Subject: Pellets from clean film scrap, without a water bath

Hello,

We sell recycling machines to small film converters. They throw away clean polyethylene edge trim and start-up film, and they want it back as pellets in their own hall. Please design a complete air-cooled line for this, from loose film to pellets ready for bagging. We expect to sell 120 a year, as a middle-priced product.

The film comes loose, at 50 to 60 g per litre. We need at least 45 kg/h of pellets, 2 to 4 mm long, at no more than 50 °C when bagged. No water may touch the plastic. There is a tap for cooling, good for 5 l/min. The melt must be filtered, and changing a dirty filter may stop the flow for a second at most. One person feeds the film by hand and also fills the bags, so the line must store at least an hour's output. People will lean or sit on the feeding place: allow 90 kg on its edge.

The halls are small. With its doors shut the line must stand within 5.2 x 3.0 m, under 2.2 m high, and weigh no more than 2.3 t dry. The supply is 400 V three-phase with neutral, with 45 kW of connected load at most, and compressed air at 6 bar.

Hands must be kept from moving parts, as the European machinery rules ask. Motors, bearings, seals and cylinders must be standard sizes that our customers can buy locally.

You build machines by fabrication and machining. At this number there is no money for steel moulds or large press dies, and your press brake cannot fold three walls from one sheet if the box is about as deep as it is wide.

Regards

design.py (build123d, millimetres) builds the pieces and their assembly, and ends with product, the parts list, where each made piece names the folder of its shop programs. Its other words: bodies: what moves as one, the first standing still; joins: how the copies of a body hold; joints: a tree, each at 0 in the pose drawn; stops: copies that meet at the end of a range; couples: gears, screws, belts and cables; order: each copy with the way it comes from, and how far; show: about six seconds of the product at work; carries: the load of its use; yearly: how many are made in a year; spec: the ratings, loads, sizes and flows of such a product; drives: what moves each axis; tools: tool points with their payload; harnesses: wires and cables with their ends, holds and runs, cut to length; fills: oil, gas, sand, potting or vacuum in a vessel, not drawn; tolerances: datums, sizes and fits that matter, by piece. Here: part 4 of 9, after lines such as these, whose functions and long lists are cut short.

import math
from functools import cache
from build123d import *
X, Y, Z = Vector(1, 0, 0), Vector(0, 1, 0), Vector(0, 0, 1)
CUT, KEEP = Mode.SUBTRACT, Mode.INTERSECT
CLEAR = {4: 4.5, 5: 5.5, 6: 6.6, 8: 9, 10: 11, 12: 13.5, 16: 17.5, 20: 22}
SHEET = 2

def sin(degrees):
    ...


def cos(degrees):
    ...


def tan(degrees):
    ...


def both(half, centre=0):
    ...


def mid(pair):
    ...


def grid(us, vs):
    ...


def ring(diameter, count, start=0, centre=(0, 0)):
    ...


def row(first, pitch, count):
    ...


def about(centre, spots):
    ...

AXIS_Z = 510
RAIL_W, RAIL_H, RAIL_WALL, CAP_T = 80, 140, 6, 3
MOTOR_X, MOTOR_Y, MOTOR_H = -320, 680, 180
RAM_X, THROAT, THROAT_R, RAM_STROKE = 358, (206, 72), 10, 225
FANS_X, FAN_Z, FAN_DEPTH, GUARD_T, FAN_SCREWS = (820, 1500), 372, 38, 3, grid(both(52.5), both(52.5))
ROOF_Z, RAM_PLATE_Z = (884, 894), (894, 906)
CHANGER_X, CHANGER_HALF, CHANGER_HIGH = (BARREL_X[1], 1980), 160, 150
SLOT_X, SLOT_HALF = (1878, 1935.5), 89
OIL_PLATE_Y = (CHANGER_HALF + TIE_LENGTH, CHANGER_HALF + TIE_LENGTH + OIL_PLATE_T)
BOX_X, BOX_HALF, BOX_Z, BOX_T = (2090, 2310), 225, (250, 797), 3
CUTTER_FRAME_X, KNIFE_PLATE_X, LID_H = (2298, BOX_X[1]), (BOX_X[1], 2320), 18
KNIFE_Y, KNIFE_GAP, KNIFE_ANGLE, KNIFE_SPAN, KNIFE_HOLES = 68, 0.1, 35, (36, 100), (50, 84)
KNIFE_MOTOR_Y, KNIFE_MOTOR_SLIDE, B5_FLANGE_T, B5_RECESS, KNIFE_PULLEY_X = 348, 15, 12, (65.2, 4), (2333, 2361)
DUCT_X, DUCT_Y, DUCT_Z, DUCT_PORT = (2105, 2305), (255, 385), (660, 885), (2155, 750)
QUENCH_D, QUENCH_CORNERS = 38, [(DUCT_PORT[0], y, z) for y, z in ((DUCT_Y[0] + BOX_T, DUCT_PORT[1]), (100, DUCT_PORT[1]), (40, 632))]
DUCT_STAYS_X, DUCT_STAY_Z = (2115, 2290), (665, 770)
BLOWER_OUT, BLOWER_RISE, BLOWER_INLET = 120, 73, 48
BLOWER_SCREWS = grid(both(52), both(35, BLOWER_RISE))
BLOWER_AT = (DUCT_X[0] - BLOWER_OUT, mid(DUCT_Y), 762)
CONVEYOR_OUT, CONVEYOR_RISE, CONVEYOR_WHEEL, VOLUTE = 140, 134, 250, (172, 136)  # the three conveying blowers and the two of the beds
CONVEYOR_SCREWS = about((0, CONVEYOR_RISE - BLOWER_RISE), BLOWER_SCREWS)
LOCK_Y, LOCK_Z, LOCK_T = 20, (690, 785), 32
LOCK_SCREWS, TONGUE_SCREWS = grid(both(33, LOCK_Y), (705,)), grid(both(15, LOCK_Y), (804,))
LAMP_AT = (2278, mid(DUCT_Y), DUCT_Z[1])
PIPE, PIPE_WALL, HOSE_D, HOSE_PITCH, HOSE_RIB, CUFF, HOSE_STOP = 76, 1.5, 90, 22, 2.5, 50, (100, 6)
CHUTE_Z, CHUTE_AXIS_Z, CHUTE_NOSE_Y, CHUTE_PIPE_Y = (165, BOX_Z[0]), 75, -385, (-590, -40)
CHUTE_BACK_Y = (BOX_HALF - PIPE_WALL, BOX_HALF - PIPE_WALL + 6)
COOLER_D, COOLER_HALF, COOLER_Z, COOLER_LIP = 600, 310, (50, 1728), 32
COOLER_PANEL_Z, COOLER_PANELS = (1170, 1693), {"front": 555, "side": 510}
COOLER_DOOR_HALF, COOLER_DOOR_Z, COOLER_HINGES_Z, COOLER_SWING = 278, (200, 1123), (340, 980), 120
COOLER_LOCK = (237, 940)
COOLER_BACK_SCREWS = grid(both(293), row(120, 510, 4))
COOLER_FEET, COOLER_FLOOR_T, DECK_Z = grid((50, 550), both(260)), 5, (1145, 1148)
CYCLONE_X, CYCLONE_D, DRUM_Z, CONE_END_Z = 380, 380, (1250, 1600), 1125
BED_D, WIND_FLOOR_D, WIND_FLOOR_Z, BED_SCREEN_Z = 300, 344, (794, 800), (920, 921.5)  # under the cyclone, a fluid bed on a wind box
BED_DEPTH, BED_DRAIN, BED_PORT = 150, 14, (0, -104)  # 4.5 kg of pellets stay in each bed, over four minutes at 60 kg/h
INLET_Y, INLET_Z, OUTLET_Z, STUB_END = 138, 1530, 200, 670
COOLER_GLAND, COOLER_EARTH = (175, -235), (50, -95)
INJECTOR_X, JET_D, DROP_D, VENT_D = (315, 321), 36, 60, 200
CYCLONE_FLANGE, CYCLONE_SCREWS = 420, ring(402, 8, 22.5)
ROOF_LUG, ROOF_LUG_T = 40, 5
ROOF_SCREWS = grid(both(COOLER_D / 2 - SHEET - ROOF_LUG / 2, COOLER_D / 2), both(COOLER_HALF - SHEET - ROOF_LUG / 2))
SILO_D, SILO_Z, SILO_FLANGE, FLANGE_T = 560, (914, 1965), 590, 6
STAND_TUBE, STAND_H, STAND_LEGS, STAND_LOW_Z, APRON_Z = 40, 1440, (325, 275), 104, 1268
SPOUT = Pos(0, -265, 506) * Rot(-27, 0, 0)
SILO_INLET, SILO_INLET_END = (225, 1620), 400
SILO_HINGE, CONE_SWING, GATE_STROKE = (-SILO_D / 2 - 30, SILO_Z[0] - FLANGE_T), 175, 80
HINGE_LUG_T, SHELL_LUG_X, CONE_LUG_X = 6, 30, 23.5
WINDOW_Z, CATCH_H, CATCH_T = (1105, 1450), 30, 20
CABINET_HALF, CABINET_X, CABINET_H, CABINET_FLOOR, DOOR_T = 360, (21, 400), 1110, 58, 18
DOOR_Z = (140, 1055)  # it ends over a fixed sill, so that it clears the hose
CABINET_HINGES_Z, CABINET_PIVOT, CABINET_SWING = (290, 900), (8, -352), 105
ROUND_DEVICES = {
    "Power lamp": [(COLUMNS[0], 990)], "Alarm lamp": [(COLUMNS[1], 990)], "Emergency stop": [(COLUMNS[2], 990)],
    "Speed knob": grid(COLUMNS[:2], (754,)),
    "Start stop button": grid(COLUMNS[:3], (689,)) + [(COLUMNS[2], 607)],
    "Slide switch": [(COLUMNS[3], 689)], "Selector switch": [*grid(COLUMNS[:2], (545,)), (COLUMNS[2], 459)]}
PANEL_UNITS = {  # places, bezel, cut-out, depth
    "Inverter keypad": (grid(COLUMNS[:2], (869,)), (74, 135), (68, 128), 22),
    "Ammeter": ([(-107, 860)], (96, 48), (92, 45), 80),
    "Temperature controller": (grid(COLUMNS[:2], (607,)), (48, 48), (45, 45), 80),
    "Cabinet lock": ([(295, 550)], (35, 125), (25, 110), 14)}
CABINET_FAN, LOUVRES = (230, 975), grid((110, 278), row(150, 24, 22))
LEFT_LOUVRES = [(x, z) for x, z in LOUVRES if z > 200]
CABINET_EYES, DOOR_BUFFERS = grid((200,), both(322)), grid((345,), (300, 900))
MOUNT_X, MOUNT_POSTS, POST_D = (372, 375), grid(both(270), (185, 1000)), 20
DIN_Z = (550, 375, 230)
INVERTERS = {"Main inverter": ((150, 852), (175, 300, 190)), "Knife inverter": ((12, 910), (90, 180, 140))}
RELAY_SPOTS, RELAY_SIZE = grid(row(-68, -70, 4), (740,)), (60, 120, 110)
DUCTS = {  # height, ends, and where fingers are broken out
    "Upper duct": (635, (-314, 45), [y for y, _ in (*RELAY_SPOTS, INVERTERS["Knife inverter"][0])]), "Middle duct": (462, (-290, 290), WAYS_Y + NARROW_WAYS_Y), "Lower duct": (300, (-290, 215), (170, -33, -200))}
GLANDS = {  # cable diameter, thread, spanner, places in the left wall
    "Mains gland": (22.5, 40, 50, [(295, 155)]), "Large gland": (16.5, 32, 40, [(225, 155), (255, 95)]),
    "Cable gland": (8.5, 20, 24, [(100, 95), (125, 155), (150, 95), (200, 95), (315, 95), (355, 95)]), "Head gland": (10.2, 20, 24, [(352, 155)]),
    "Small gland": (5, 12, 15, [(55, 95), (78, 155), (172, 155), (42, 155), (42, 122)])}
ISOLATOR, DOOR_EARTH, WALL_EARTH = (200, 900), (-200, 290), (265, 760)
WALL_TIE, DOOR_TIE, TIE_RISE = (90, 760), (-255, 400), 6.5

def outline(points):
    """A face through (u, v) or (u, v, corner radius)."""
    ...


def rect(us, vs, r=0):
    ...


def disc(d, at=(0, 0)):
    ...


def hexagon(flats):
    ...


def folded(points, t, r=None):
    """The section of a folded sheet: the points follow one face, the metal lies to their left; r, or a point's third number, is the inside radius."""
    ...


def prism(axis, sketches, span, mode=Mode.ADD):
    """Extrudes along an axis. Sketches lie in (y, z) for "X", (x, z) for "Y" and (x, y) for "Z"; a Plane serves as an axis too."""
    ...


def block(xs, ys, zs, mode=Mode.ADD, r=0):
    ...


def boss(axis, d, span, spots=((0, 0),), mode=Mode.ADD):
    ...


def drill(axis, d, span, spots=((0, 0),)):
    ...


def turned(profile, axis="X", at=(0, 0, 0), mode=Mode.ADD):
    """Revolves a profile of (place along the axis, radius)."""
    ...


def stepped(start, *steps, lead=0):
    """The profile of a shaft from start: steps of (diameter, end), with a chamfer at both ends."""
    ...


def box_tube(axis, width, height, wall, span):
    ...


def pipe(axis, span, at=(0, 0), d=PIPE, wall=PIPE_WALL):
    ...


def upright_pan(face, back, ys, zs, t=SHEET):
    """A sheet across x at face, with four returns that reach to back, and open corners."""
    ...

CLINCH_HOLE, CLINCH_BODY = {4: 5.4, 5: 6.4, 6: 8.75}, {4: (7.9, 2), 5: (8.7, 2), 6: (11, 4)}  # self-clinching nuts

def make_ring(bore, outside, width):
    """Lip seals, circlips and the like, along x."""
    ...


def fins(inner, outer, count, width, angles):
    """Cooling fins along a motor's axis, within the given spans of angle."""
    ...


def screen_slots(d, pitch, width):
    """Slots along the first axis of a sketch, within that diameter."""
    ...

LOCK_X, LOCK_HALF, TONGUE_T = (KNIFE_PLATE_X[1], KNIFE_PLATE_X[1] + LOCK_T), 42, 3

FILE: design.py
def make_lid_interlock():
    """A spring locks the lid's tongue in it until the knives stand still. As it sits on the knife plate, that cannot swing out before the lid is up."""
    with BuildPart() as part:
        prism("X", rect(both(LOCK_HALF, LOCK_Y), LOCK_Z, 4), LOCK_X)
        block(both(2.5, mid(LOCK_X)), both(12, LOCK_Y), (LOCK_Z[1] - 28, LOCK_Z[1]), CUT)
        drill("X", CLEAR[4], LOCK_X, LOCK_SCREWS)
    return part.part


def make_lid_tongue():
    foot, z, blade = (BOX_X[1], BOX_X[1] + TONGUE_T), TONGUE_SCREWS[0][1], both(TONGUE_T / 2, mid(LOCK_X))
    with BuildPart() as part:
        prism("X", rect(both(22, LOCK_Y), both(6.5, z), 3), foot)
        prism("Y", folded([(foot[0], z - 3), (blade[0], z - 3), (blade[0], LOCK_Z[1] - 25)], TONGUE_T), both(7, LOCK_Y))
        drill("X", CLEAR[4], foot, TONGUE_SCREWS)
    return part.part


# A toggle latch lies on x = 0; its hook bears on z = 0 from below, and its pivot stands above. Hook and lever are drawn as one
SILO_LATCH, LID_LATCH = dict(size=1, foot=2 * FLANGE_T + CATCH_H, handle=85), dict(size=0.5, foot=18, handle=6)


def latch_pivot(size, foot, handle):
    return (15 * size, foot + 27 * size)


def make_latch_base(size, foot, handle):
    with BuildPart() as part:
        block((0, 28 * size), both(14 * size + 4), (foot, foot + 47 * size))
        block((4 * size, 28 * size), both(5.2), (foot, foot + 47 * size), CUT)
        boss("Y", 5 * size, both(6), [latch_pivot(size, foot, handle)])
    return part.part


def make_latch_lever(size, foot, handle):
    x, z = latch_pivot(size, foot, handle)
    eye, nose, inner, outer = 7 * size, 10 * size, 20 * size, 33 * size
    with BuildPart() as part:
        prism("Y", outline([(x - eye, z + eye, 6 * size), (x - eye, z - eye, 6 * size), (inner, z - eye), (inner, 0), (nose, 0), (nose, -eye), (inner, -nose), (inner, -handle, 2 * size), (outer, -handle, 2 * size), (outer, z + eye, 14 * size)]), both(5))
        drill("Y", 5 * size + 0.2, both(5), [(x, z)])
    return part.part


def make_latch_grip(size, foot, handle):
    with BuildPart() as part:
        prism("Y", rect((20 * size - 2, 33 * size + 2), (-handle - 3, 45 - handle), 2), both(7))
        block((20 * size, 33 * size), both(5), (-handle, 0), CUT)
    return part.part


def make_lid_keeper():
    with BuildPart() as part:
        block((0, 7.5), both(10), (0, 8))
    return part.part


DUCT_LIP, DUCT_INSIDE = 30, (DUCT_Y[0] + BOX_T, DUCT_Y[1] - BOX_T)


def make_duct_floor():
    (left, right), (low, high) = DUCT_X, DUCT_Z
    with BuildPart() as part:
        prism("Y", folded([(left + DUCT_LIP, low), (right, low), (right, high - DUCT_LIP)], BOX_T), DUCT_INSIDE)
    return part.part

def make_air_duct():
    (left, right), (low, high) = DUCT_X, DUCT_Z
    with BuildPart() as part:
        prism("Y", folded([(right, high - DUCT_LIP), (right, high), (left, high), (left, low), (left + DUCT_LIP, low)], BOX_T), DUCT_INSIDE)
        prism("X", rect(both(42, BLOWER_AT[1]), both(40, BLOWER_AT[2] + BLOWER_RISE), 3), both(4, left), CUT)
        drill("X", CLINCH_HOLE[6], both(4, left), about(BLOWER_AT[1:], BLOWER_SCREWS))
        drill("Z", CLEAR[10], both(4, high), [LAMP_AT[:2]])
    return part.part


def make_duct_side(ported):
    with BuildPart() as part:
        prism("Y", rect(DUCT_X, DUCT_Z, 2 * BOX_T), (0, BOX_T))
        if ported:
            drill("Y", QUENCH_D + 0.1, (0, BOX_T), [DUCT_PORT])
    return part.part


def make_duct_stay():
    with BuildPart() as part:
        block(both(BOX_T), (BOX_HALF, DUCT_Y[0]), DUCT_STAY_Z)
    return part.part


def make_quench_pipe():
    """Aims the top blower's air down the die's face, where it skins the pellets as they are cut."""
    with BuildPart() as part:
        with BuildLine() as path:
            FilletPolyline(*QUENCH_CORNERS, radius=2 * QUENCH_D)
        with BuildSketch(Plane(QUENCH_CORNERS[0], z_dir=Y)):
            Circle(QUENCH_D / 2)
            Circle(QUENCH_D / 2 - PIPE_WALL, mode=CUT)
        sweep(path=path.line)
    return part.part


@cache
def make_pipe(length, d=PIPE):
    with BuildPart() as part:
        pipe("X", (0, length), d=d)
    return part.part


def scroll(wall):
    """The blower's spiral in (x, z), less its wall."""
    at = lambda angle: Vector((118 - wall - (angle - 90) / 9) * cos(angle), (118 - wall - (angle - 90) / 9) * sin(angle))
    low, high = both(45 - wall, BLOWER_RISE)
    corners = [at(360), Vector(84 - wall, low), Vector(BLOWER_OUT, low), Vector(BLOWER_OUT, high), at(90)]
    return Face(Wire([Edge.make_three_point_arc(at(a), at(a + 45), at(a + 90)) for a in (90, 180, 270)] + [Edge.make_line(a, b) for a, b in zip(corners, corners[1:])]))


def blower_bores():
    """The inlet with the seats of its guard, and the shaft's room."""
    boss("Y", 140, (-BLOWER_INLET, -45))
    boss("Y", 12, (-BLOWER_INLET, -45), FAN_SCREWS)
    drill("Y", 4, (-BLOWER_INLET, -42), FAN_SCREWS)
    drill("Y", 122, (-BLOWER_INLET, -42))
    drill("Y", 19.4, (42, 121))


@cache
def make_blower():
    """From the impeller's centre: inlet toward -y, motor toward +y, outlet toward +x."""
    with BuildPart() as part:
        prism("Y", scroll(0), both(45))
        block((BLOWER_OUT - 4, BLOWER_OUT), both(62), both(55, BLOWER_RISE))
        block((45, BLOWER_OUT - 6), both(35), (BLOWER_RISE + 45, BLOWER_RISE + 58))
        turned([(45, 0), (45, 66), (55, 66), (55, 50), (130, 50), (130, 58), (175, 52, 18), (175, 0)], "Y")
        prism("Y", fins(46, 58, 20, 3, [(0, 360)]), (57, 128))
        block(both(30), (65, 125), (-92, -45))
        prism("Y", scroll(3), both(42), CUT)
        blower_bores()
        drill("X", CLEAR[6], (BLOWER_OUT - 4, BLOWER_OUT), BLOWER_SCREWS)
    return part.part


@cache
def make_blower_impeller():
    blade = rect((58, 75), both(0.6))
    with BuildPart() as part:
        turned([(5, 0), (5, 18), (34, 30), (34, 75), (36, 75), (36, 9.5), (120, 9.5), (120, 0)], "Y")
        prism("Y", [blade.rotate(Axis((66, 0, 0), Z), 25).rotate(Axis.Z, a) for a in row(0, 15, 24)], (-36, 34))
        turned([(-38, 60), (-38, 75), (-36, 75), (-36, 60)], "Y")
    return part.part


def volute(wall):
    """A conveying blower's spiral in (x, z), less its wall."""
    at = lambda angle: Vector(cos(angle), sin(angle)) * (VOLUTE[0] - wall - (VOLUTE[0] - VOLUTE[1]) * min(angle - 90, 270) / 270)
    low, high = both(VOLUTE[0] - CONVEYOR_RISE - wall, CONVEYOR_RISE)
    turns = (90, 180, 270, 360, 360 + math.degrees(math.asin(low / (VOLUTE[1] - wall))))
    corners = [at(turns[-1]), Vector(CONVEYOR_OUT, low), Vector(CONVEYOR_OUT, high), at(90)]
    return Face(Wire([Edge.make_three_point_arc(at(a), at(mid((a, b))), at(b)) for a, b in zip(turns, turns[1:])] + [Edge.make_line(a, b) for a, b in zip(corners, corners[1:])]))


def make_conveying_blower():
    """Laid out as the top blower is. Its wheel's tips run at 78 m/s: 4.2 kPa drive 280 m3/h through the jet, which is 18.6 m/s in the pipe."""
    flange = (CONVEYOR_OUT - 4, CONVEYOR_OUT)
    with BuildPart() as part:
        prism("Y", volute(0), both(45))
        block(flange, both(62), both(55, CONVEYOR_RISE))
        turned([(45, 0), (45, 75), (55, 75), (55, 57), (155, 57), (155, 65), (178, 65, 12), (178, 0)], "Y")
        prism("Y", fins(52, 65, 24, 3, [(0, 360)]), (57, 153))
        block(both(30), (85, 150), (-100, -50))
        prism("Y", volute(3), both(42), CUT)
        blower_bores()
        drill("X", CLEAR[6], flange, CONVEYOR_SCREWS)
    return part.part


def make_conveying_impeller():
    r = CONVEYOR_WHEEL / 2
    blade = rect((62, r - 1), both(0.75))
    with BuildPart() as part:
        turned([(5, 0), (5, 18), (10, 30), (10, r), (12, r), (12, 18), (36, 18), (36, 9.5), (120, 9.5), (120, 0)], "Y")
        prism("Y", [blade.rotate(Axis((62, 0, 0), Z), -20).rotate(Axis.Z, a) for a in row(0, 30, 12)], (-12, 10))
        turned([(-39, 58), (-39, 60), (-14, 60), (-14, r), (-12, r), (-12, 58)], "Y")
    return part.part


def make_lamp_base():
    with BuildPart() as part:
        turned(stepped(-14, (10, 0), (30, 12), (22, 24)), "Z")
        drill("Z", 13, (6, 24))
    return part.part


LAMP_REACH, LAMP_RISE, LAMP_BOW, LAMP_TURN = 336, 194, 160, 252


def make_lamp_arm():
    with BuildPart() as part:
        with BuildLine() as path:
            FilletPolyline((0, 0, 6), (0, 0, LAMP_RISE), (LAMP_REACH, 0, LAMP_RISE), (LAMP_REACH, 0, 30), radius=LAMP_BOW)
        with BuildSketch(Plane.XY.offset(6)):
            Circle(6.5)
        sweep(path=path.line)
        turned([(38, 0), (38, 23, 5), (4, 25), (0, 30), (-48, 32), (-48, 29), (-30, 27), (-30, 0)], "Z", (LAMP_REACH, 0, 0))
    return part.part


# The chute, from the middle of the cutter box's plan
CHUTE_HALF, CHUTE_R, TROUGH_TOP = (BOX_X[1] - BOX_X[0]) / 2, PIPE / 2 + PIPE_WALL + 0.05, CHUTE_Z[0] - 0.8
TROUGH_LEAN = math.degrees(math.atan2(TROUGH_TOP - CHUTE_AXIS_Z, CHUTE_HALF) + math.asin(CHUTE_R / math.hypot(CHUTE_HALF, TROUGH_TOP - CHUTE_AXIS_Z)))
TROUGH_KEEL, TROUGH_TANGENT = CHUTE_AXIS_Z - CHUTE_R / cos(TROUGH_LEAN), (CHUTE_R * sin(TROUGH_LEAN), CHUTE_AXIS_Z - CHUTE_R * cos(TROUGH_LEAN))
NOSE_SLOPE = math.degrees(math.atan2(TROUGH_TOP - TROUGH_TANGENT[1], -BOX_HALF - CHUTE_NOSE_Y))
NOSE = Pos(0, -BOX_HALF, TROUGH_TOP) * Rot(NOSE_SLOPE, 0, 0)


def make_chute_collar():
    x, y = CHUTE_HALF, BOX_HALF
    with BuildPart() as part:
        prism("Z", folded([(-x, y - PIPE_WALL), (-x, -y), (x, -y)], PIPE_WALL), CHUTE_Z)
    return part.part


def make_chute_trough():
    with BuildPart() as part:
        prism("Y", folded([(-CHUTE_HALF, TROUGH_TOP), (0, TROUGH_KEEL, CHUTE_R - PIPE_WALL), (CHUTE_HALF, TROUGH_TOP)], PIPE_WALL), (CHUTE_NOSE_Y, BOX_HALF - PIPE_WALL))
        for side in (-1, 1):  # each wall is cut square to the sheet, to meet the nose with its inner edge
            inward, rising = Vector(-side * sin(TROUGH_LEAN), 0, cos(TROUGH_LEAN)), Vector(side * cos(TROUGH_LEAN), 0, sin(TROUGH_LEAN))
            corner = Vector(side * CHUTE_HALF, -BOX_HALF, TROUGH_TOP) + inward * PIPE_WALL
            corner -= rising * ((corner.Z - TROUGH_TOP) / rising.Z)
            edge = (rising + Y * (rising.Z / tan(NOSE_SLOPE))).normalized()
            prism(Plane(corner, x_dir=edge, z_dir=inward * side), rect((-300, 20), (-200, 0)), both(3), CUT)
    return part.part


def make_chute_nose():
    length, centre = ((TROUGH_TOP - z) / sin(NOSE_SLOPE) for z in (TROUGH_TANGENT[1], CHUTE_AXIS_Z))
    with BuildPart() as part:
        with BuildSketch():
            add(outline([(-CHUTE_HALF, 0), (-TROUGH_TANGENT[0] - 3, -length), (TROUGH_TANGENT[0] + 3, -length), (CHUTE_HALF, 0)]))
            with Locations((0, -centre - 1)):
                Ellipse(PIPE / 2 + 0.05, PIPE / 2 / sin(NOSE_SLOPE) + 1.2, mode=CUT)
        extrude(amount=PIPE_WALL)
    return part.part


# The two slopes lead the pellets into the gap between the jet and the chute pipe.
SLOPE_TOP, SLOPE_TOE, CHUTE_GAP = (0.1 + PIPE_WALL - BOX_HALF, BOX_Z[0] - 2), 65, both(-CHUTE_PIPE_Y[1])
SLOPE_ANGLE = math.degrees(math.atan2(SLOPE_TOP[1] - TROUGH_TANGENT[1], CHUTE_GAP[0] - SLOPE_TOP[0]))
SLOPE = Pos(0, *SLOPE_TOP) * Rot(-SLOPE_ANGLE, 0, 0)


def make_chute_slope():
    down = lambda z: (SLOPE_TOP[1] - z) / sin(SLOPE_ANGLE)
    half = lambda z: CHUTE_HALF - PIPE_WALL / sin(TROUGH_LEAN) - (TROUGH_TOP - z) / tan(TROUGH_LEAN) - 0.15
    knee, shift = TROUGH_TOP + 0.4, PIPE_WALL / 2 / tan(SLOPE_ANGLE)
    side = [(half(knee), 0, 4), (half(knee), down(knee)), (half(SLOPE_TOE), down(SLOPE_TOE))]
    with BuildPart() as part:
        with BuildSketch():
            add(outline(side + [(-x, *rest) for x, *rest in side[::-1]]))
            with Locations((0, down(CHUTE_AXIS_Z) + shift)):
                Ellipse(PIPE / 2 + 0.05, PIPE / 2 / sin(SLOPE_ANGLE) + shift + 0.1, mode=CUT)
        extrude(amount=PIPE_WALL)
    return part.part


def make_chute_back():
    """Closes the trough, and carries the first conveying blower."""
    top, low = CHUTE_Z[0], CHUTE_AXIS_Z - 60
    with BuildPart() as part:
        prism("Y", outline([(-CHUTE_HALF, top), (-CHUTE_HALF, top - 15), (-66, low, 8), (66, low, 8), (CHUTE_HALF, top - 15), (CHUTE_HALF, top)]), CHUTE_BACK_Y)
        drill("Y", PIPE - 8, CHUTE_BACK_Y, [(0, CHUTE_AXIS_Z)])
        drill("Y", 6, CHUTE_BACK_Y, about((0, CHUTE_AXIS_Z - BLOWER_RISE), BLOWER_SCREWS))
    return part.part


def make_hose_stop():
    return make_ring(PIPE + 0.1, *HOSE_STOP)


def make_hose(start, points, end):  # its ribs are drawn as rings, at a coarser pitch
    """A wire-ribbed hose between two pipe mouths (place, way out), with a plain cuff over each pipe. Its wire is bared under both clips, and so earths the silo."""
    path = Edge.make_spline([start[0] + start[1] * 10, *map(Vector, points), end[0] + end[1] * 10], tangents=[start[1], -end[1]], scale=False)
    count = 2 * round(path.length / HOSE_PITCH)
    stations = [(start[0] - start[1] * CUFF, start[1]), *((path @ (k / count), path % (k / count)) for k in range(count + 1)), (end[0] - end[1] * CUFF, -end[1])]
    planes, across = [], Z
    for place, way in stations:
        across = (across - way * across.dot(way)).normalized()
        planes.append(Plane(place, x_dir=across, z_dir=way))
    last = len(planes) - 1
    outer = [Wire.make_circle(HOSE_D / 2 - (0 if k % 2 == 0 and 0 < k < last else HOSE_RIB), plane) for k, plane in enumerate(planes)]
    inner = [Wire.make_circle(PIPE / 2 - 0.2, plane) for k, plane in enumerate(planes) if k % 2 or k in (0, last)]
    walls = [face for wires in (outer, inner) for face in Shell.make_loft(wires, ruled=True).faces()]
    with BuildPart() as part:
        add(Solid(Shell(walls + [Face(outer[k], [inner[k]]) for k in (0, -1)])).fix(), clean=False)
    return part.part


def make_hose_clamp():
    cuff = HOSE_D - 2 * HOSE_RIB
    with BuildPart() as part:
        boss("X", cuff + 1.6, both(10))
        prism("Y", rect(both(7), (cuff / 2 - 2, cuff / 2 + 14), 4), both(12))
        prism("Y", rect(both(6.2), (cuff / 2 - 2, cuff / 2 + 13.2), 3.2), both(12), CUT)
        boss("X", cuff + 1.6, both(10))
        drill("X", cuff, both(10))
    return part.part


# ---------------------------------------------------------------- cooling towers

def panel_screws(kind, centre=0):
    return grid(both(COOLER_PANELS[kind] / 2 - 24, centre), (COOLER_PANEL_Z[0] + 22, COOLER_PANEL_Z[1] - 22))


def make_cooler_shell(with_door):
    d, w, window = COOLER_D, COOLER_HALF, (COOLER_PANEL_Z[0] + 45, COOLER_PANEL_Z[1] - 45)
    with BuildPart() as part:
        prism("Z", folded([(COOLER_LIP, w), (0, w), (0, -w), (d, -w), (d, -w + COOLER_LIP)], SHEET), COOLER_Z)
        prism("X", rect(both(COOLER_PANELS["front"] / 2 - 45), window, 10), both(4), CUT)
        drill("X", CLINCH_HOLE[5], both(4), panel_screws("front"))
        prism("Y", rect(both(COOLER_PANELS["side"] / 2 - 45, d / 2), window, 10), both(4, -w), CUT)
        drill("Y", CLINCH_HOLE[5], both(4, -w), panel_screws("side", d / 2))
        drill("X", CLINCH_HOLE[5], both(4, d), COOLER_BACK_SCREWS)
        if with_door:
            prism("X", rect(both(COOLER_DOOR_HALF + 3), (COOLER_DOOR_Z[0] - 3, COOLER_DOOR_Z[1] + 3), 2), both(4), CUT)
    return part.part


def make_cooler_wall():
    """Closes the far side: three walls of one sheet would strike the brake's ram."""
    d, w = COOLER_D, COOLER_HALF
    with BuildPart() as part:
        prism("Z", folded([(d, w - COOLER_LIP), (d, w), (COOLER_LIP, w)], SHEET), COOLER_Z)
        drill("X", CLINCH_HOLE[5], both(4, d), COOLER_BACK_SCREWS)
    return part.part


def cooler_plan():
    return rect((SHEET, COOLER_D - SHEET), both(COOLER_HALF - SHEET), 3)


def make_cooler_floor():
    with BuildPart() as part:
        prism("Z", cooler_plan(), (0, COOLER_FLOOR_T))
        drill("Z", CLEAR[12], (0, COOLER_FLOOR_T), COOLER_FEET)
        drill("Z", 20, (0, COOLER_FLOOR_T), [COOLER_GLAND])
        block((330, 500), (-220, 220), (0, COOLER_FLOOR_T), CUT, 20)  # air inlet
    return part.part


def cone_radius(z):
    return BED_D / 2 + (CYCLONE_D - BED_D) / 2 * (z - CONE_END_Z) / (DRUM_Z[0] - CONE_END_Z)


def make_cooler_deck():
    with BuildPart() as part:
        prism("Z", cooler_plan(), DECK_Z)
        drill("Z", 2 * cone_radius(DECK_Z[1]), DECK_Z, [(CYCLONE_X, 0)])
    return part.part


def make_cooler_roof():
    with BuildPart() as part:
        block((0, COOLER_D), both(COOLER_HALF), (0, SHEET), r=4)
        drill("Z", 7, (0, SHEET), ROOF_SCREWS)  # it comes off to reach the cyclone's lid
    return part.part


def make_roof_lug():
    with BuildPart() as part:
        block(both(ROOF_LUG / 2), both(ROOF_LUG / 2), (-ROOF_LUG_T, 0), r=3)
        drill("Z", 6, (-ROOF_LUG_T, 0))
    return part.part


def make_cooler_back():
    span = (0, SHEET)
    with BuildPart() as part:
        block(span, both(COOLER_HALF - 3), COOLER_Z)
        drill("X", PIPE + 4, span, [(INLET_Y, INLET_Z), (0, OUTLET_Z)])
        drill("X", CLEAR[6], span, COOLER_BACK_SCREWS)  # wide, as they lie far apart
        prism("X", [rect((-240, 20), both(4, z), 4) for z in row(1200, 24, 21)], span, CUT)  # warm air leaves over the deck
        prism("X", [rect(ys, both(4, z), 4) for ys in ((-240, -20), (20, 240)) for z in row(300, 24, 16)], span, CUT)  # and both blowers draw from under it
    return part.part


def make_cooler_panel(kind):
    with BuildPart() as part:
        prism("X", rect(both(COOLER_PANELS[kind] / 2), COOLER_PANEL_Z, 3), (-SHEET, 0))
        drill("X", CLEAR[5], (-SHEET, 0), panel_screws(kind))
    return part.part


def make_cooler_sign():
    with BuildPart() as part:
        upright_pan(-22, -SHEET, (COOLER_HALF - 480, COOLER_HALF), (1533, 1655), 1.5)
    return part.part


COOLER_LOCK_SIZES = ((28, 84), (20, 70), 14)


def make_cooler_door():
    with BuildPart() as part:
        upright_pan(0, DOOR_T, both(COOLER_DOOR_HALF), COOLER_DOOR_Z)
        cut_outs([COOLER_LOCK], COOLER_LOCK_SIZES[1])
    return part.part


def make_door_stop():
    y = COOLER_DOOR_HALF
    with BuildPart() as part:
        prism("Z", folded([(DOOR_T + SHEET, y - 20), (DOOR_T + SHEET, y + 10), (SHEET, y + 10)], SHEET), both(60, COOLER_LOCK[1]))
    return part.part


def make_levelling_foot():
    with BuildPart() as part:
        turned([(0, 0), (0, 30), (8, 30), (18, 10), (18, 6), (COOLER_Z[0] + 25, 6), (COOLER_Z[0] + 25, 0)], "Z")
    return part.part


def tangent_port(d, offset, z, place):
    """The hole for a pipe that enters a rolled shell off its axis, cut square to the sheet; place orders (along the pipe, across, up)."""
    rims = []
    for r in both(4, d / 2):
        turns = [(math.asin((offset + across) / (d / 2 - PIPE_WALL * (0.5 + max(-0.5, min(0.5, across / 15))))), up) for across, up in ring(PIPE + 0.2, 48)]
        rims.append(Wire([Edge.make_spline([place(r * math.cos(turn), r * math.sin(turn), z + up) for turn, up in turns], periodic=True)]))
    add(Solid.make_loft(rims, ruled=True), mode=CUT)


def make_cyclone_drum():
    with BuildPart() as part:
        pipe("Z", DRUM_Z, d=CYCLONE_D)
        tangent_port(CYCLONE_D, INLET_Y, INLET_Z, lambda along, across, up: (along, across, up))
    return part.part


CONE_SLOPE = math.degrees(math.atan2((CYCLONE_D - BED_D) / 2, DRUM_Z[0] - CONE_END_Z))
CONE_Z, CONE_SEAT_Z = (CONE_END_Z, DRUM_Z[0] - PIPE_WALL * sin(CONE_SLOPE)), CONE_END_Z + 0.4
CONE_INSIDE = [(cone_radius(z) - PIPE_WALL * cos(CONE_SLOPE), z + PIPE_WALL * sin(CONE_SLOPE)) for z in CONE_Z]


def make_cyclone_cone():
    with BuildPart() as part:
        turned([(z, cone_radius(z)) for z in CONE_Z] + [(z, r) for r, z in CONE_INSIDE[::-1]], "Z")
        turned(stepped(CONE_END_Z, (CYCLONE_D, CONE_SEAT_Z), (BED_D - 2, CONE_SEAT_Z + 3)), "Z", mode=CUT)
    return part.part


def make_cyclone_flange():
    with BuildPart() as part:
        boss("Z", CYCLONE_FLANGE, (-FLANGE_T, 0))
        drill("Z", CYCLONE_D + 0.2, (-FLANGE_T, 0))
        drill("Z", 6, (-FLANGE_T, 0), CYCLONE_SCREWS)
    return part.part


def make_vented_lid(d, screws=()):
    """The cyclone's is screwed on: it lifts out with vent pipe and screen, and the cone's throat can be rodded from above."""
    with BuildPart() as part:
        boss("Z", d, (0, PIPE_WALL))
        drill("Z", VENT_D + 0.1, (0, PIPE_WALL))
        if screws:
            drill("Z", CLEAR[6], (0, PIPE_WALL), screws)
    return part.part


def make_vent_screen():
    with BuildPart() as part:
        boss("X", VENT_D, (0, 1))
        prism("X", screen_slots(VENT_D - 12, 3, 1.5), (0, 1), CUT)
        prism("X", [rect(both(1.5, y), both(VENT_D / 2 - 6)) for y in both(25)], (0, 1))
    return part.part


def make_bed_drum():
    with BuildPart() as part:
        pipe("Z", (WIND_FLOOR_Z[1], CONE_SEAT_Z), d=BED_D)
    return part.part


def make_bed_screen():
    """400 m3/h rise through it at 1.7 m/s, and keep the bed in motion, so that hot pellets are spread among cool ones."""
    with BuildPart() as part:
        boss("Z", BED_D - 2 * PIPE_WALL - 0.2, BED_SCREEN_Z)
        drill("Z", DROP_D + 0.2, BED_SCREEN_Z)
        prism("Z", [rect((42, 140), both(1.5)).rotate(Axis.Z, turn) for turn in row(0, 30, 12)], BED_SCREEN_Z, CUT)  # three 1 mm slots are drawn as one
    return part.part


def make_wind_box_floor():
    with BuildPart() as part:
        boss("Z", WIND_FLOOR_D, WIND_FLOOR_Z)
        drill("Z", DROP_D + 0.2, WIND_FLOOR_Z)
        drill("Z", PIPE - 8, WIND_FLOOR_Z, [BED_PORT])
        drill("Z", 6, WIND_FLOOR_Z, about(BED_PORT, [(z - BLOWER_RISE, y) for y, z in BLOWER_SCREWS]))
    return part.part


BED_DRAIN_Z = BED_SCREEN_Z[1] + BED_DRAIN / 2 + 1


def make_drop_pipe():
    """Its rim is the bed's weir. The small hole passes 20 kg/h, and empties the bed after a run."""
    with BuildPart() as part:
        pipe("Z", (OUTLET_Z, BED_SCREEN_Z[1] + BED_DEPTH), d=DROP_D)
        drill("X", BED_DRAIN, (0, DROP_D), [(0, BED_DRAIN_Z)])
        drill("X", PIPE, both(PIPE), [(0, OUTLET_Z)])
    return part.part


def make_injector_pipe():
    with BuildPart() as part:
        pipe("X", (INJECTOR_X[1], STUB_END))
        drill("Z", DROP_D - 6, (0, PIPE), [(CYCLONE_X, 0)])
    return part.part


NOZZLE_R = PIPE / 2 - 2 * PIPE_WALL - 0.1  # its rim is fitted to the tube's bore at the bench, and welded
NOZZLE_INSIDE = [(INJECTOR_X[1], NOZZLE_R), (INJECTOR_X[1] + 10, NOZZLE_R), (CYCLONE_X - 10, JET_D / 2)]


def make_injector_nozzle():
    """Speeds the air up under the drop pipe, or between the chute's slopes, so that the pellets are drawn in."""
    with BuildPart() as part:
        turned(NOZZLE_INSIDE + [(x, r + PIPE_WALL) for x, r in NOZZLE_INSIDE[::-1]])
    return part.part


def make_injector_plate():
    with BuildPart() as part:
        block(INJECTOR_X, both(70), (COOLER_Z[0] + COOLER_FLOOR_T, OUTLET_Z + 60))
        drill("X", PIPE - 8, INJECTOR_X, [(0, OUTLET_Z)])
        drill("X", 6, INJECTOR_X, about((0, OUTLET_Z - BLOWER_RISE), BLOWER_SCREWS))
    return part.part


# ---------------------------------------------------------------- silo and stand

@cache
def make_stand_tube(length):
    with BuildPart() as part:
        box_tube("X", STAND_TUBE, STAND_TUBE, 2, both(length / 2))
    return part.part


STAND_SPANS = tuple(2 * half - STAND_TUBE for half in STAND_LEGS)
SLEEVE = (12, 20)  # it keeps the bolt from crushing the rail


def make_stand_top_rail():
    with BuildPart() as part:
        add(make_stand_tube(STAND_SPANS[1]))
        drill("Z", SLEEVE[1] + 0.1, both(STAND_TUBE))
    return part.part


def make_stand_cap():
    with BuildPart() as part:
        block(both(STAND_TUBE / 2), both(STAND_TUBE / 2), (0, CAP_T), r=4)
    return part.part


def make_stand_apron():
    with BuildPart() as part:
        block(both(1), both(STAND_SPANS[1] / 2), (APRON_Z, STAND_H - STAND_TUBE))
    return part.part


def make_stand_gusset_plate():
    top = STAND_LOW_Z - STAND_TUBE / 2
    with BuildPart() as part:
        prism("X", outline([(0, CAP_T), (18, CAP_T), (42, top), (0, top)]), both(1.5))
    return part.part


WINDOW_W, WINDOW_LAP, WINDOW_T, TAPE_T = 50, 16, 2, 1
WINDOW_TURN = math.degrees(math.asin((WINDOW_W + WINDOW_LAP) / SILO_D))
WINDOW_SCREWS = [Rot(0, 0, turn) * Pos(0, -SILO_D / 2, z) * Rot(90, 0, 0) for turn in both(WINDOW_TURN) for z in (WINDOW_Z[0], mid(WINDOW_Z), WINDOW_Z[1])]


def window_opening():
    prism("Y", rect(both(WINDOW_W / 2), WINDOW_Z, 12), (-SILO_D, 0), CUT)


def window_holes(d):
    for screw in WINDOW_SCREWS:
        drill(Plane(screw), d, both(10))


def make_silo_shell():
    with BuildPart() as part:
        pipe("Z", SILO_Z, d=SILO_D)
        tangent_port(SILO_D, *SILO_INLET, lambda along, across, up: (across, along, up))
        window_opening()
        window_holes(CLEAR[4])
    return part.part


def window_patch(under, t):
    """A curved strip over the opening in the shell, that far off its skin."""
    zs = (WINDOW_Z[0] - WINDOW_LAP, WINDOW_Z[1] + WINDOW_LAP)
    pipe("Z", zs, d=SILO_D + 2 * (under + t), wall=t)
    prism("Y", rect(both(WINDOW_W / 2 + WINDOW_LAP), zs, 8), (-SILO_D, 0), KEEP)


def make_window_tape():
    """Seals the window, and gives as it grows more than the steel."""
    with BuildPart() as part:
        window_patch(0, TAPE_T)
        window_opening()
        window_holes(CLEAR[4])
    return part.part


def make_silo_window():
    with BuildPart() as part:
        window_patch(TAPE_T, WINDOW_T)
        window_holes(CLEAR[5])
    return part.part


def make_window_frame():
    with BuildPart() as part:
        window_patch(TAPE_T + WINDOW_T, PIPE_WALL)
        window_opening()
        window_holes(CLEAR[4])
    return part.part


def make_silo_flange():
    with BuildPart() as part:
        boss("Z", SILO_FLANGE, (0, FLANGE_T))
        drill("Z", SILO_D - 16, (0, FLANGE_T))
    return part.part


LUG_W, LUG_H, LUG_T, LUG_TOE = 76, 42, 5, 25


def make_silo_lug():
    """A channel with sloping cheeks; its floor and its cheeks are fitted to the shell."""
    r, half, end, top = SILO_D / 2, LUG_W / 2, STAND_LEGS[0] + 16, STAND_H + LUG_H
    cheek, bend = (math.sqrt(r ** 2 - (half - inset) ** 2) for inset in (LUG_T, 2 * LUG_T + 2))
    with BuildPart() as part:
        prism("X", folded([(-half, top), (-half, STAND_H), (half, STAND_H), (half, top)], LUG_T), (cheek, end))
        block((cheek, bend), both(half), (STAND_H, STAND_H + 2 * LUG_T + 2), CUT)
        drill("Z", SILO_D, (STAND_H, STAND_H + LUG_T))
        prism("Y", outline([(r + 8, top), (end, top), (end, STAND_H + LUG_TOE)]), both(half), CUT)
        drill("Z", SLEEVE[0], (STAND_H, STAND_H + LUG_T), [(STAND_LEGS[0], 0)])
    return part.part


HOPPER_T, HOPPER_NECK = 2.5, 45
HOPPER_TOP, HOPPER_R = Vector(0, 0, SILO_Z[0] - 2 * FLANGE_T), SILO_D / 2 - HOPPER_T
HOPPER_APEX = HOPPER_TOP + (SPOUT.position - HOPPER_TOP) * (HOPPER_R / (HOPPER_R - HOPPER_NECK))


def hopper_skin():
    """The inside of one half of the cone, drawn on past its edges."""
    return Face.make_surface_from_curves(*(Edge.make_circle(HOPPER_R * share, Plane(HOPPER_APEX + (HOPPER_TOP - HOPPER_APEX) * share), -95, 95) for share in (1.06, 0.07)))


def make_silo_cone(mirrored):
    """Half of the cone, which leans to the open side of the stand, where the bag hangs."""
    inside = hopper_skin()
    with BuildPart() as part:
        thicken(inside, math.copysign(HOPPER_T, inside.normal_at().X))
        for plane in (Plane.YZ, Plane(HOPPER_TOP, z_dir=-Z), Plane(SPOUT)):
            split(bisect_by=plane)
        if mirrored:
            mirror(about=Plane.YZ, mode=Mode.REPLACE)
    return part.part


def latch_seat():
    """Hook and catch meet on this arc about the latch's pivot: the load cannot open the latch, and its weight swings it shut."""
    x, z = latch_pivot(**SILO_LATCH)
    return disc(2 * z, (x, z))


def make_silo_latch_lever():
    with BuildPart() as part:
        add(make_latch_lever(**SILO_LATCH))
        prism("Y", (rect((2, latch_pivot(**SILO_LATCH)[0]), (-7, 3)) - latch_seat()).face(), both(5))
    return part.part


def make_silo_catch():
    """The block that a latch hooks under; it fills the corner between cone and flange."""
    draw_in = CATCH_H * HOPPER_R / (HOPPER_TOP.Z - HOPPER_APEX.Z)
    root, rim = 0.45, (SILO_FLANGE - SILO_D) / 2
    with BuildPart() as part:
        prism("Y", outline([(root - draw_in, 0), (rim, 0), (rim, CATCH_H), (root, CATCH_H)]), both(CATCH_T / 2))
        prism("Y", latch_seat(), both(CATCH_T / 2), KEEP)
    return part.part


GATE_HALF, GATE_PLATE, GATE_GAP, BLADE_HALF, BLADE_R, BLADE_TAB = 52, 3, 2.5, 42, 34, (36, 16, 14)
GATE_T = 2 * GATE_PLATE + GATE_GAP


def gate_plan(half, front, back_r, front_r):
    return outline([(-half, front, front_r), (half, front, front_r), (half, half, back_r), (-half, half, back_r)])


def gate_outline():
    return gate_plan(GATE_HALF, -GATE_HALF, BLADE_R + GATE_HALF - BLADE_HALF, 22)


def make_gate_plate():
    with BuildPart() as part:
        prism("Z", gate_outline(), (0, GATE_PLATE))
        drill("Z", PIPE - 6, (0, GATE_PLATE))
    return part.part


def make_gate_spacer():
    with BuildPart() as part:
        prism("Z", gate_outline(), (0, GATE_GAP))
        block(both(BLADE_HALF + 0.3), (-2 * GATE_HALF, BLADE_HALF), (0, GATE_GAP), CUT, BLADE_R - 1)
    return part.part


def make_gate_blade():
    z, (width, reach, high) = -GATE_T / 2 - SHEET / 2, BLADE_TAB
    with BuildPart() as part:
        prism("Z", gate_plan(BLADE_HALF, -GATE_HALF, BLADE_R, 12), (z, z + SHEET))
        prism("X", folded([(-GATE_HALF - reach, z + high), (-GATE_HALF - reach, z), (0, z)], SHEET), both(width / 2))
    return part.part


def make_silo_hinge_lug(x, on_cone=False):
    """From the joint between the flanges; it fills the corner between its flange and the wall, x off the middle."""
    y, eye, top = SILO_HINGE[0], 12, 40
    wall = -math.sqrt((SILO_D / 2) ** 2 - (x - HINGE_LUG_T / 2) ** 2)
    lean = on_cone * (top - FLANGE_T) * (HOPPER_APEX.Y + HOPPER_R) / (HOPPER_TOP.Z - HOPPER_APEX.Z)
    with BuildPart() as part:
        prism("X", outline([(wall, FLANGE_T), (wall + lean, top), (y - eye, top, 6), (y - eye, -eye, eye - 1), (y + eye, -eye, eye - 1), (y + eye, FLANGE_T)]), both(HINGE_LUG_T / 2))
        drill("X", 10.3, both(HINGE_LUG_T / 2), [(y, 0)])
    return part.part


# ---------------------------------------------------------------- control cabinet

def cut_outs(spots, size):
    prism("X", [rect(both(size[0] / 2 + 0.2, y), both(size[1] / 2 + 0.2, z)) for y, z in spots], (0, SHEET), CUT)


def louvre(length, width, high, lower, mode=Mode.ADD):
    """A hood on y = lower that rises toward -y, and is open along its lower edge."""
    with BuildPart(mode=Mode.PRIVATE) as hood:
        prism("X", outline([(lower, 0), (lower, width), (lower - high, 0)]), both(length / 2))
        prism("Z", outline([(-length / 2, lower), (high - length / 2, lower - high), (length / 2 - high, lower - high), (length / 2, lower)]), (0, width), KEEP)
    add(hood.part, mode=mode)


ROOF_T, LOUVRE, CABINET_FOOT = 3, (88, 16, 6), (28, 48, CABINET_FLOOR - 3)


def make_cabinet_shell():
    (front, back), w, (toe, heel, arch) = CABINET_X, CABINET_HALF, CABINET_FOOT
    right, left = (-w - 1, -w + 3), (w - 3, w + 1)
    places = [Pos(x, -w, z) for x, z in LOUVRES] + [Pos(x, w, z) * Rot(0, 0, 180) for x, z in LEFT_LOUVRES]
    with BuildPart() as part:
        prism("Z", folded([(front, -w + 25), (front, -w), (back, -w), (back, w), (front, w), (front, w - 25)], SHEET), (0, CABINET_H - ROOF_T))
        prism("Y", outline([(front + toe, 0), (back - toe, 0), (back - heel, arch), (front + heel, arch)]), both(w), CUT)
        prism("X", outline([(-w + toe, 0), (w - toe, 0), (w - heel, arch), (-w + heel, arch)]), both(4, back), CUT)
        for spots, wall in ((LOUVRES, right), (LEFT_LOUVRES, left)):
            prism("Y", [rect(both(LOUVRE[0] / 2, x), (z, z + LOUVRE[1])) for x, z in spots], wall, CUT)
        with BuildPart(mode=Mode.PRIVATE) as hood:
            louvre(*LOUVRE, 0)
            block(both(LOUVRE[0] / 2), (0, SHEET), (0, LOUVRE[1]))
            louvre(*LOUVRE, SHEET, CUT)
        add([hood.part.moved(place) for place in places])
        drill("Y", 114, right, [CABINET_FAN])
        drill("Y", CLEAR[4], right, about(CABINET_FAN, FAN_SCREWS))
        for _, thread, _, spots in GLANDS.values():
            drill("Y", thread + 0.3, left, spots)
        drill("Y", 22.5, left, [ISOLATOR])
        drill("X", 8, both(4, back), MOUNT_POSTS)  # the posts are plug-welded through these
    return part.part


def make_cabinet_roof():
    with BuildPart() as part:
        block((0, CABINET_X[1]), both(CABINET_HALF), (0, ROOF_T), r=4)
        drill("Z", CLEAR[8], (0, ROOF_T), CABINET_EYES)
    return part.part


def make_cabinet_floor():
    with BuildPart() as part:
        block((CABINET_X[0] + SHEET, CABINET_X[1] - SHEET), both(CABINET_HALF - SHEET), (0, SHEET), r=3)
        prism("Z", [rect(both(3, x), both(95, y), 3) for x in row(70, 12, 20) for y in (-215, -10)], (0, SHEET), CUT)  # air inlet
    return part.part


def make_cabinet_band(zs):
    """The header over the door, or the sill under it."""
    with BuildPart() as part:
        upright_pan(0, CABINET_X[0], both(CABINET_HALF), zs)
    return part.part


def make_cabinet_door():
    w = CABINET_HALF - 1
    with BuildPart() as part:
        upright_pan(0, DOOR_T, both(w), DOOR_Z)
        for z in CABINET_HINGES_Z:
            block((2 * SHEET + 0.5, DOOR_T), (-w, -w + 5), (z - 33, z + 3), CUT)
        drill("X", 22.5, (0, SHEET), [spot for spots in ROUND_DEVICES.values() for spot in spots])
        for spots, _, size, _ in PANEL_UNITS.values():
            cut_outs(spots, size)
    return part.part


def make_concealed_hinge_half(moving):
    """Along z through the pivot: the moving leaf lies inside the door, the fixed arm has a foot on the cabinet's flange."""
    reach = CABINET_X[0] - CABINET_PIVOT[0]
    with BuildPart() as part:
        if moving:
            boss("Z", 9, (0, 30))
            block((SHEET - CABINET_PIVOT[0], -3), (0, 24), (0, 30))
            drill("Z", 5.2, (0, 24))
        else:
            boss("Z", 9, (-30, 0))
            block((0, reach), (-0.5, 4), (-30, 0))
            block((reach - 2.5, reach), (-0.5, 16), (-30, 0))
            boss("Z", 5, (0, 22))
    return part.part


NECK = 14

@cache
def make_round_device(name):
    """The head of a 22 mm device; its neck passes the door toward +x."""
    with BuildPart() as part:
        turned(stepped(-6, (29, 0), (22, NECK)))
        if name.endswith("lamp"):
            turned([(-6, 0), (-6, 13), (-16, 13, 6), (-16, 0)])
        if name == "Emergency stop":
            turned([(-6, 0), (-6, 10), (-20, 10), (-20, 20), (-33, 20, 8), (-33, 0)])
        if name == "Speed knob":
            turned([(-6, 0), (-6, 11), (-24, 9, 2), (-24, 0)])
        if name.endswith("switch"):
            boss("X", 22, (-13, -6))
            prism("X", rect(both(3.5), both(13), 3).rotate(Axis.Z, 40), (-28, -13))
        if name == "Start stop button":
            prism("X", rect(both(26), both(17), 4), (-10, 0))
            prism("X", [rect(both(10, y), both(14), 3) for y in both(13)], (-15, -10))
    return part.part


def make_contact_block():
    """The collar that holds a 22 mm device, with its contacts."""
    with BuildPart() as part:
        prism("X", rect(both(15), both(20), 3), (SHEET, 52))
        drill("X", 22, (SHEET, NECK + 2))
    return part.part


SPINDLE, SPINDLE_SQUARE, CAM_T, CAM_W, CAM_REACH = 12, 8, 3, 20, 50


def spindle_height(bezel):
    return bezel[1] / 2 - 20


def make_lock_handle(bezel, cam_x):
    """The handle and spindle of a quarter-turn lock; the cam sits on its square, at cam_x."""
    half = bezel[0] / 2 - 7
    with BuildPart() as part:
        prism("X", rect(both(half), (56 - bezel[1], 12), 4), (-10, -5))
        boss("X", SPINDLE, (-5, cam_x))
        prism("X", rect(both(SPINDLE_SQUARE / 2), both(SPINDLE_SQUARE / 2), 1), (cam_x, cam_x + CAM_T - 0.2))
        drill("X", 5, (cam_x - 8, cam_x + CAM_T))
    return part.part


def make_lock_cam():
    with BuildPart() as part:
        prism("X", rect((-CAM_W / 2, CAM_REACH), both(CAM_W / 2), CAM_W / 2 - 2), (0, CAM_T))
        prism("X", rect(both(SPINDLE_SQUARE / 2 + 0.1), both(SPINDLE_SQUARE / 2 + 0.1), 0.5), (0, CAM_T), CUT)
    return part.part


def make_door_buffer():
    """The cam draws it 0.4 into the cabinet's flange."""
    with BuildPart() as part:
        turned([(SHEET, 0), (SHEET, 8), (CABINET_X[0] + 0.4, 6, 2), (CABINET_X[0] + 0.4, 0)])
    return part.part


def make_panel_unit(bezel, size, depth, face):
    """A unit that snaps into a cut-out; face names what its front shows."""
    w, h = bezel[0] / 2, bezel[1] / 2
    with BuildPart() as part:
        prism("X", rect(both(w), both(h), 3 if face != "lock" else 8), (-5, 0))
        block((0, depth), both(size[0] / 2), both(size[1] / 2))
        for side in (-1, 1):
            prism("Y", outline([(SHEET, side * size[1] / 2), (SHEET, side * (size[1] / 2 + 0.7)), (SHEET + 6, side * size[1] / 2)]), both(6))
        if face == "keypad":
            prism("X", rect(both(w - 9), (-h + 8, h - 38), 10), (-11, -5))
            prism("X", rect(both(w - 16), (-2, h - 48)), (-11, -10), CUT)
            boss("X", 11, (-13, -11), grid(both(10), (-22,)) + grid(both(15), (-44,)))
        if face == "meter":
            prism("X", rect(both(w - 5), (-6, h - 5)), (-5, -4), CUT)
            boss("X", 6, (-6.5, -5), grid(row(-15, 10, 4), (-h + 9,)))
        if face == "lock":
            boss("X", 15, (-8, -5), [(0, -h + 20)])
            drill("X", SPINDLE + 0.2, (-5, depth), [(0, spindle_height(bezel))])
    return part.part


def make_fan_guard(eye):
    span = (0, GUARD_T)
    with BuildPart() as part:
        for r in row(14, 10.5, 5):
            turned([(0, r - 1), (0, r + 1), (GUARD_T, r + 1), (GUARD_T, r - 1)], "Z")
        prism("Z", [rect(both(74), both(1)).rotate(Axis.Z, a) for a in (45, 135)], span)
        boss("Z", 10, span, FAN_SCREWS)
        drill("Z", eye, span, FAN_SCREWS)
    return part.part


def corner_screws(at, size):
    return about(at, grid(both(size[0] / 2 - 10), both(size[1] / 2 - 8)))


DIN_HALF, DIN_DEPTH, WIRE_DUCT_DEPTH = 305, 7.5, 100
DIN_SCREWS, DUCT_SCREWS = grid(both(DIN_HALF - 10), DIN_Z), [(y, z) for z, ys, _ in DUCTS.values() for y in (ys[0] + 15, ys[1] - 15)]
UNIT_SCREWS = [spot for at, size in [*INVERTERS.values(), *((at, RELAY_SIZE) for at in RELAY_SPOTS)] for spot in corner_screws(at, size)]


def make_mounting_plate():
    with BuildPart() as part:
        prism("X", rect(both(315), (150, 1042), 5), MOUNT_X)
        drill("X", CLEAR[8], MOUNT_X, MOUNT_POSTS)
        drill("X", 5, MOUNT_X, UNIT_SCREWS + DIN_SCREWS + DUCT_SCREWS)
    return part.part


def make_mounting_post():
    with BuildPart() as part:
        boss("X", POST_D, (0, CABINET_X[1] - SHEET - MOUNT_X[1]))
        drill("X", 8, (0, 17))
    return part.part


def make_plate_unit(size):
    """An inverter, or a solid-state relay on its heat sink, from the plate toward -x."""
    w, h, depth = size[0] / 2, size[1] / 2, size[2]
    with BuildPart() as part:
        block((-3, 0), both(w), both(h))
        block((-depth, 0), both(w), both(h - 16))
        prism("Z", [rect((-depth * 0.4, -6), both(2.5, y)) for y in row(-w + 10, 10, int(w / 5) - 1)], both(h - 16), CUT)
        block((-depth, -depth + 2), both(w * 0.5), (0, h * 0.6), CUT)
        drill("X", CLEAR[5], (-3, 0), corner_screws((0, 0), size))
    return part.part


def make_din_rail():  # EN 60715, 35 x 7.5
    with BuildPart() as part:
        prism("Y", folded([(1 - DIN_DEPTH, -17.5), (1 - DIN_DEPTH, -13.5), (0, -13.5), (0, 13.5), (1 - DIN_DEPTH, 13.5), (1 - DIN_DEPTH, 17.5)], 1, 0.8), both(DIN_HALF))
        drill("X", CLEAR[5], (-2, 0), grid(both(DIN_HALF - 10), (0,)))
    return part.part


def make_rail_device(width, height, depth):
    """Clipped over the lips of a DIN rail."""
    with BuildPart() as part:
        prism("Y", outline([(-3, -height / 2), (-3, height / 2), (-0.7 * depth, height / 2), (-0.7 * depth, 22), (-depth, 22), (-depth, -22), (-0.7 * depth, -22), (-0.7 * depth, -height / 2)]), both(width / 2))
        prism("Y", [rect((-DIN_DEPTH, 1 - DIN_DEPTH), both(17.5)), rect((1 - DIN_DEPTH, 0), both(16.9))], both(width / 2), CUT)
    return part.part


def make_wire_duct(z, ys, ways):
    with BuildPart() as part:
        prism("Y", outline([(0, z - 22), (0, z + 22), (-WIRE_DUCT_DEPTH, z + 22), (-WIRE_DUCT_DEPTH, z + 20), (-2, z + 20), (-2, z - 20), (-WIRE_DUCT_DEPTH, z - 20), (-WIRE_DUCT_DEPTH, z - 22)]), ys)
        slots = [both(4, y) for y in row(ys[0] + 10, 20, int(ys[1] - ys[0]) // 20) if all(abs(y - way) > 24 for way in ways)]
        prism("Z", [rect((-WIRE_DUCT_DEPTH, -12), span) for span in slots + [both(18, way) for way in ways]], both(22, z), CUT)
        drill("X", CLEAR[5], (-2, 0), grid((ys[0] + 15, ys[1] - 15), (z,)))
    return part.part


def make_tie_bridge():
    """The bundle lies along x on the bridge, and the tie passes under it."""
    t = 1.5
    with BuildPart() as part:
        prism("Y", folded([(-25, 0), (-8, 0), (-8, TIE_RISE - t), (8, TIE_RISE - t), (8, 0), (25, 0)], t, 1), both(7.5))
    return part.part


def make_earth_stud():
    with BuildPart() as part:
        turned(stepped(0, (18, 1), (6, 16)), "Z")
    return part.part


def make_gland(cable, thread, spanner):
    with BuildPart() as part:
        turned(stepped(-10, (thread, 0), (spanner - 1, 12 + thread / 2), lead=1), "Z")
        prism("Z", hexagon(spanner), (0, 5))
        drill("Z", cable + 0.3, (-10, 40))
    return part.part


def make_gland_nut(thread, spanner):
    with BuildPart() as part:
        prism("Z", hexagon(spanner + 2), (0, 6))
        drill("Z", thread, (0, 6))
    return part.part


def make_isolator_handle():
    with BuildPart() as part:
        prism("X", rect(both(33), both(33), 5), (-8, 0))
        turned(stepped(-20, (50, -8), (22, NECK)))
        prism("X", rect(both(6), both(28), 4), (-38, -20))
    return part.part


def make_isolator_switch():
    with BuildPart() as part:
        prism("X", rect(both(35), both(40), 3), (SHEET, 80))
        drill("X", 22, (SHEET, NECK + 2))
    return part.part


# ---------------------------------------------------------------- where the copies stand

HERE, AXIS, KNIFE_AXIS = Pos(0, 0, 0), Pos(0, 0, AXIS_Z), Pos(0, KNIFE_Y, AXIS_Z)
ALONG_X, ALONG_Y, TURNED = Rot(0, 90, 0), Rot(0, 0, 90), Rot(0, 0, 180)
MOTOR, KNIFE_MOTOR = Pos(MOTOR_X, MOTOR_Y, AXIS_Z), Pos(KNIFE_PLATE_X[0], KNIFE_MOTOR_Y, AXIS_Z)
SLIDE, OIL_CYLINDER, AIR_CYLINDER = AXIS * Pos(SLOT_X[0], 0, 0), AXIS * Pos(mid(SLOT_X), OIL_PLATE_Y[1], 0), Pos(RAM_X, 0, RAM_PLATE_Z[1])
CHUTE, CAP_Z = Pos(mid(BOX_X), 0, 0), AXIS_Z + CHANGER_HIGH
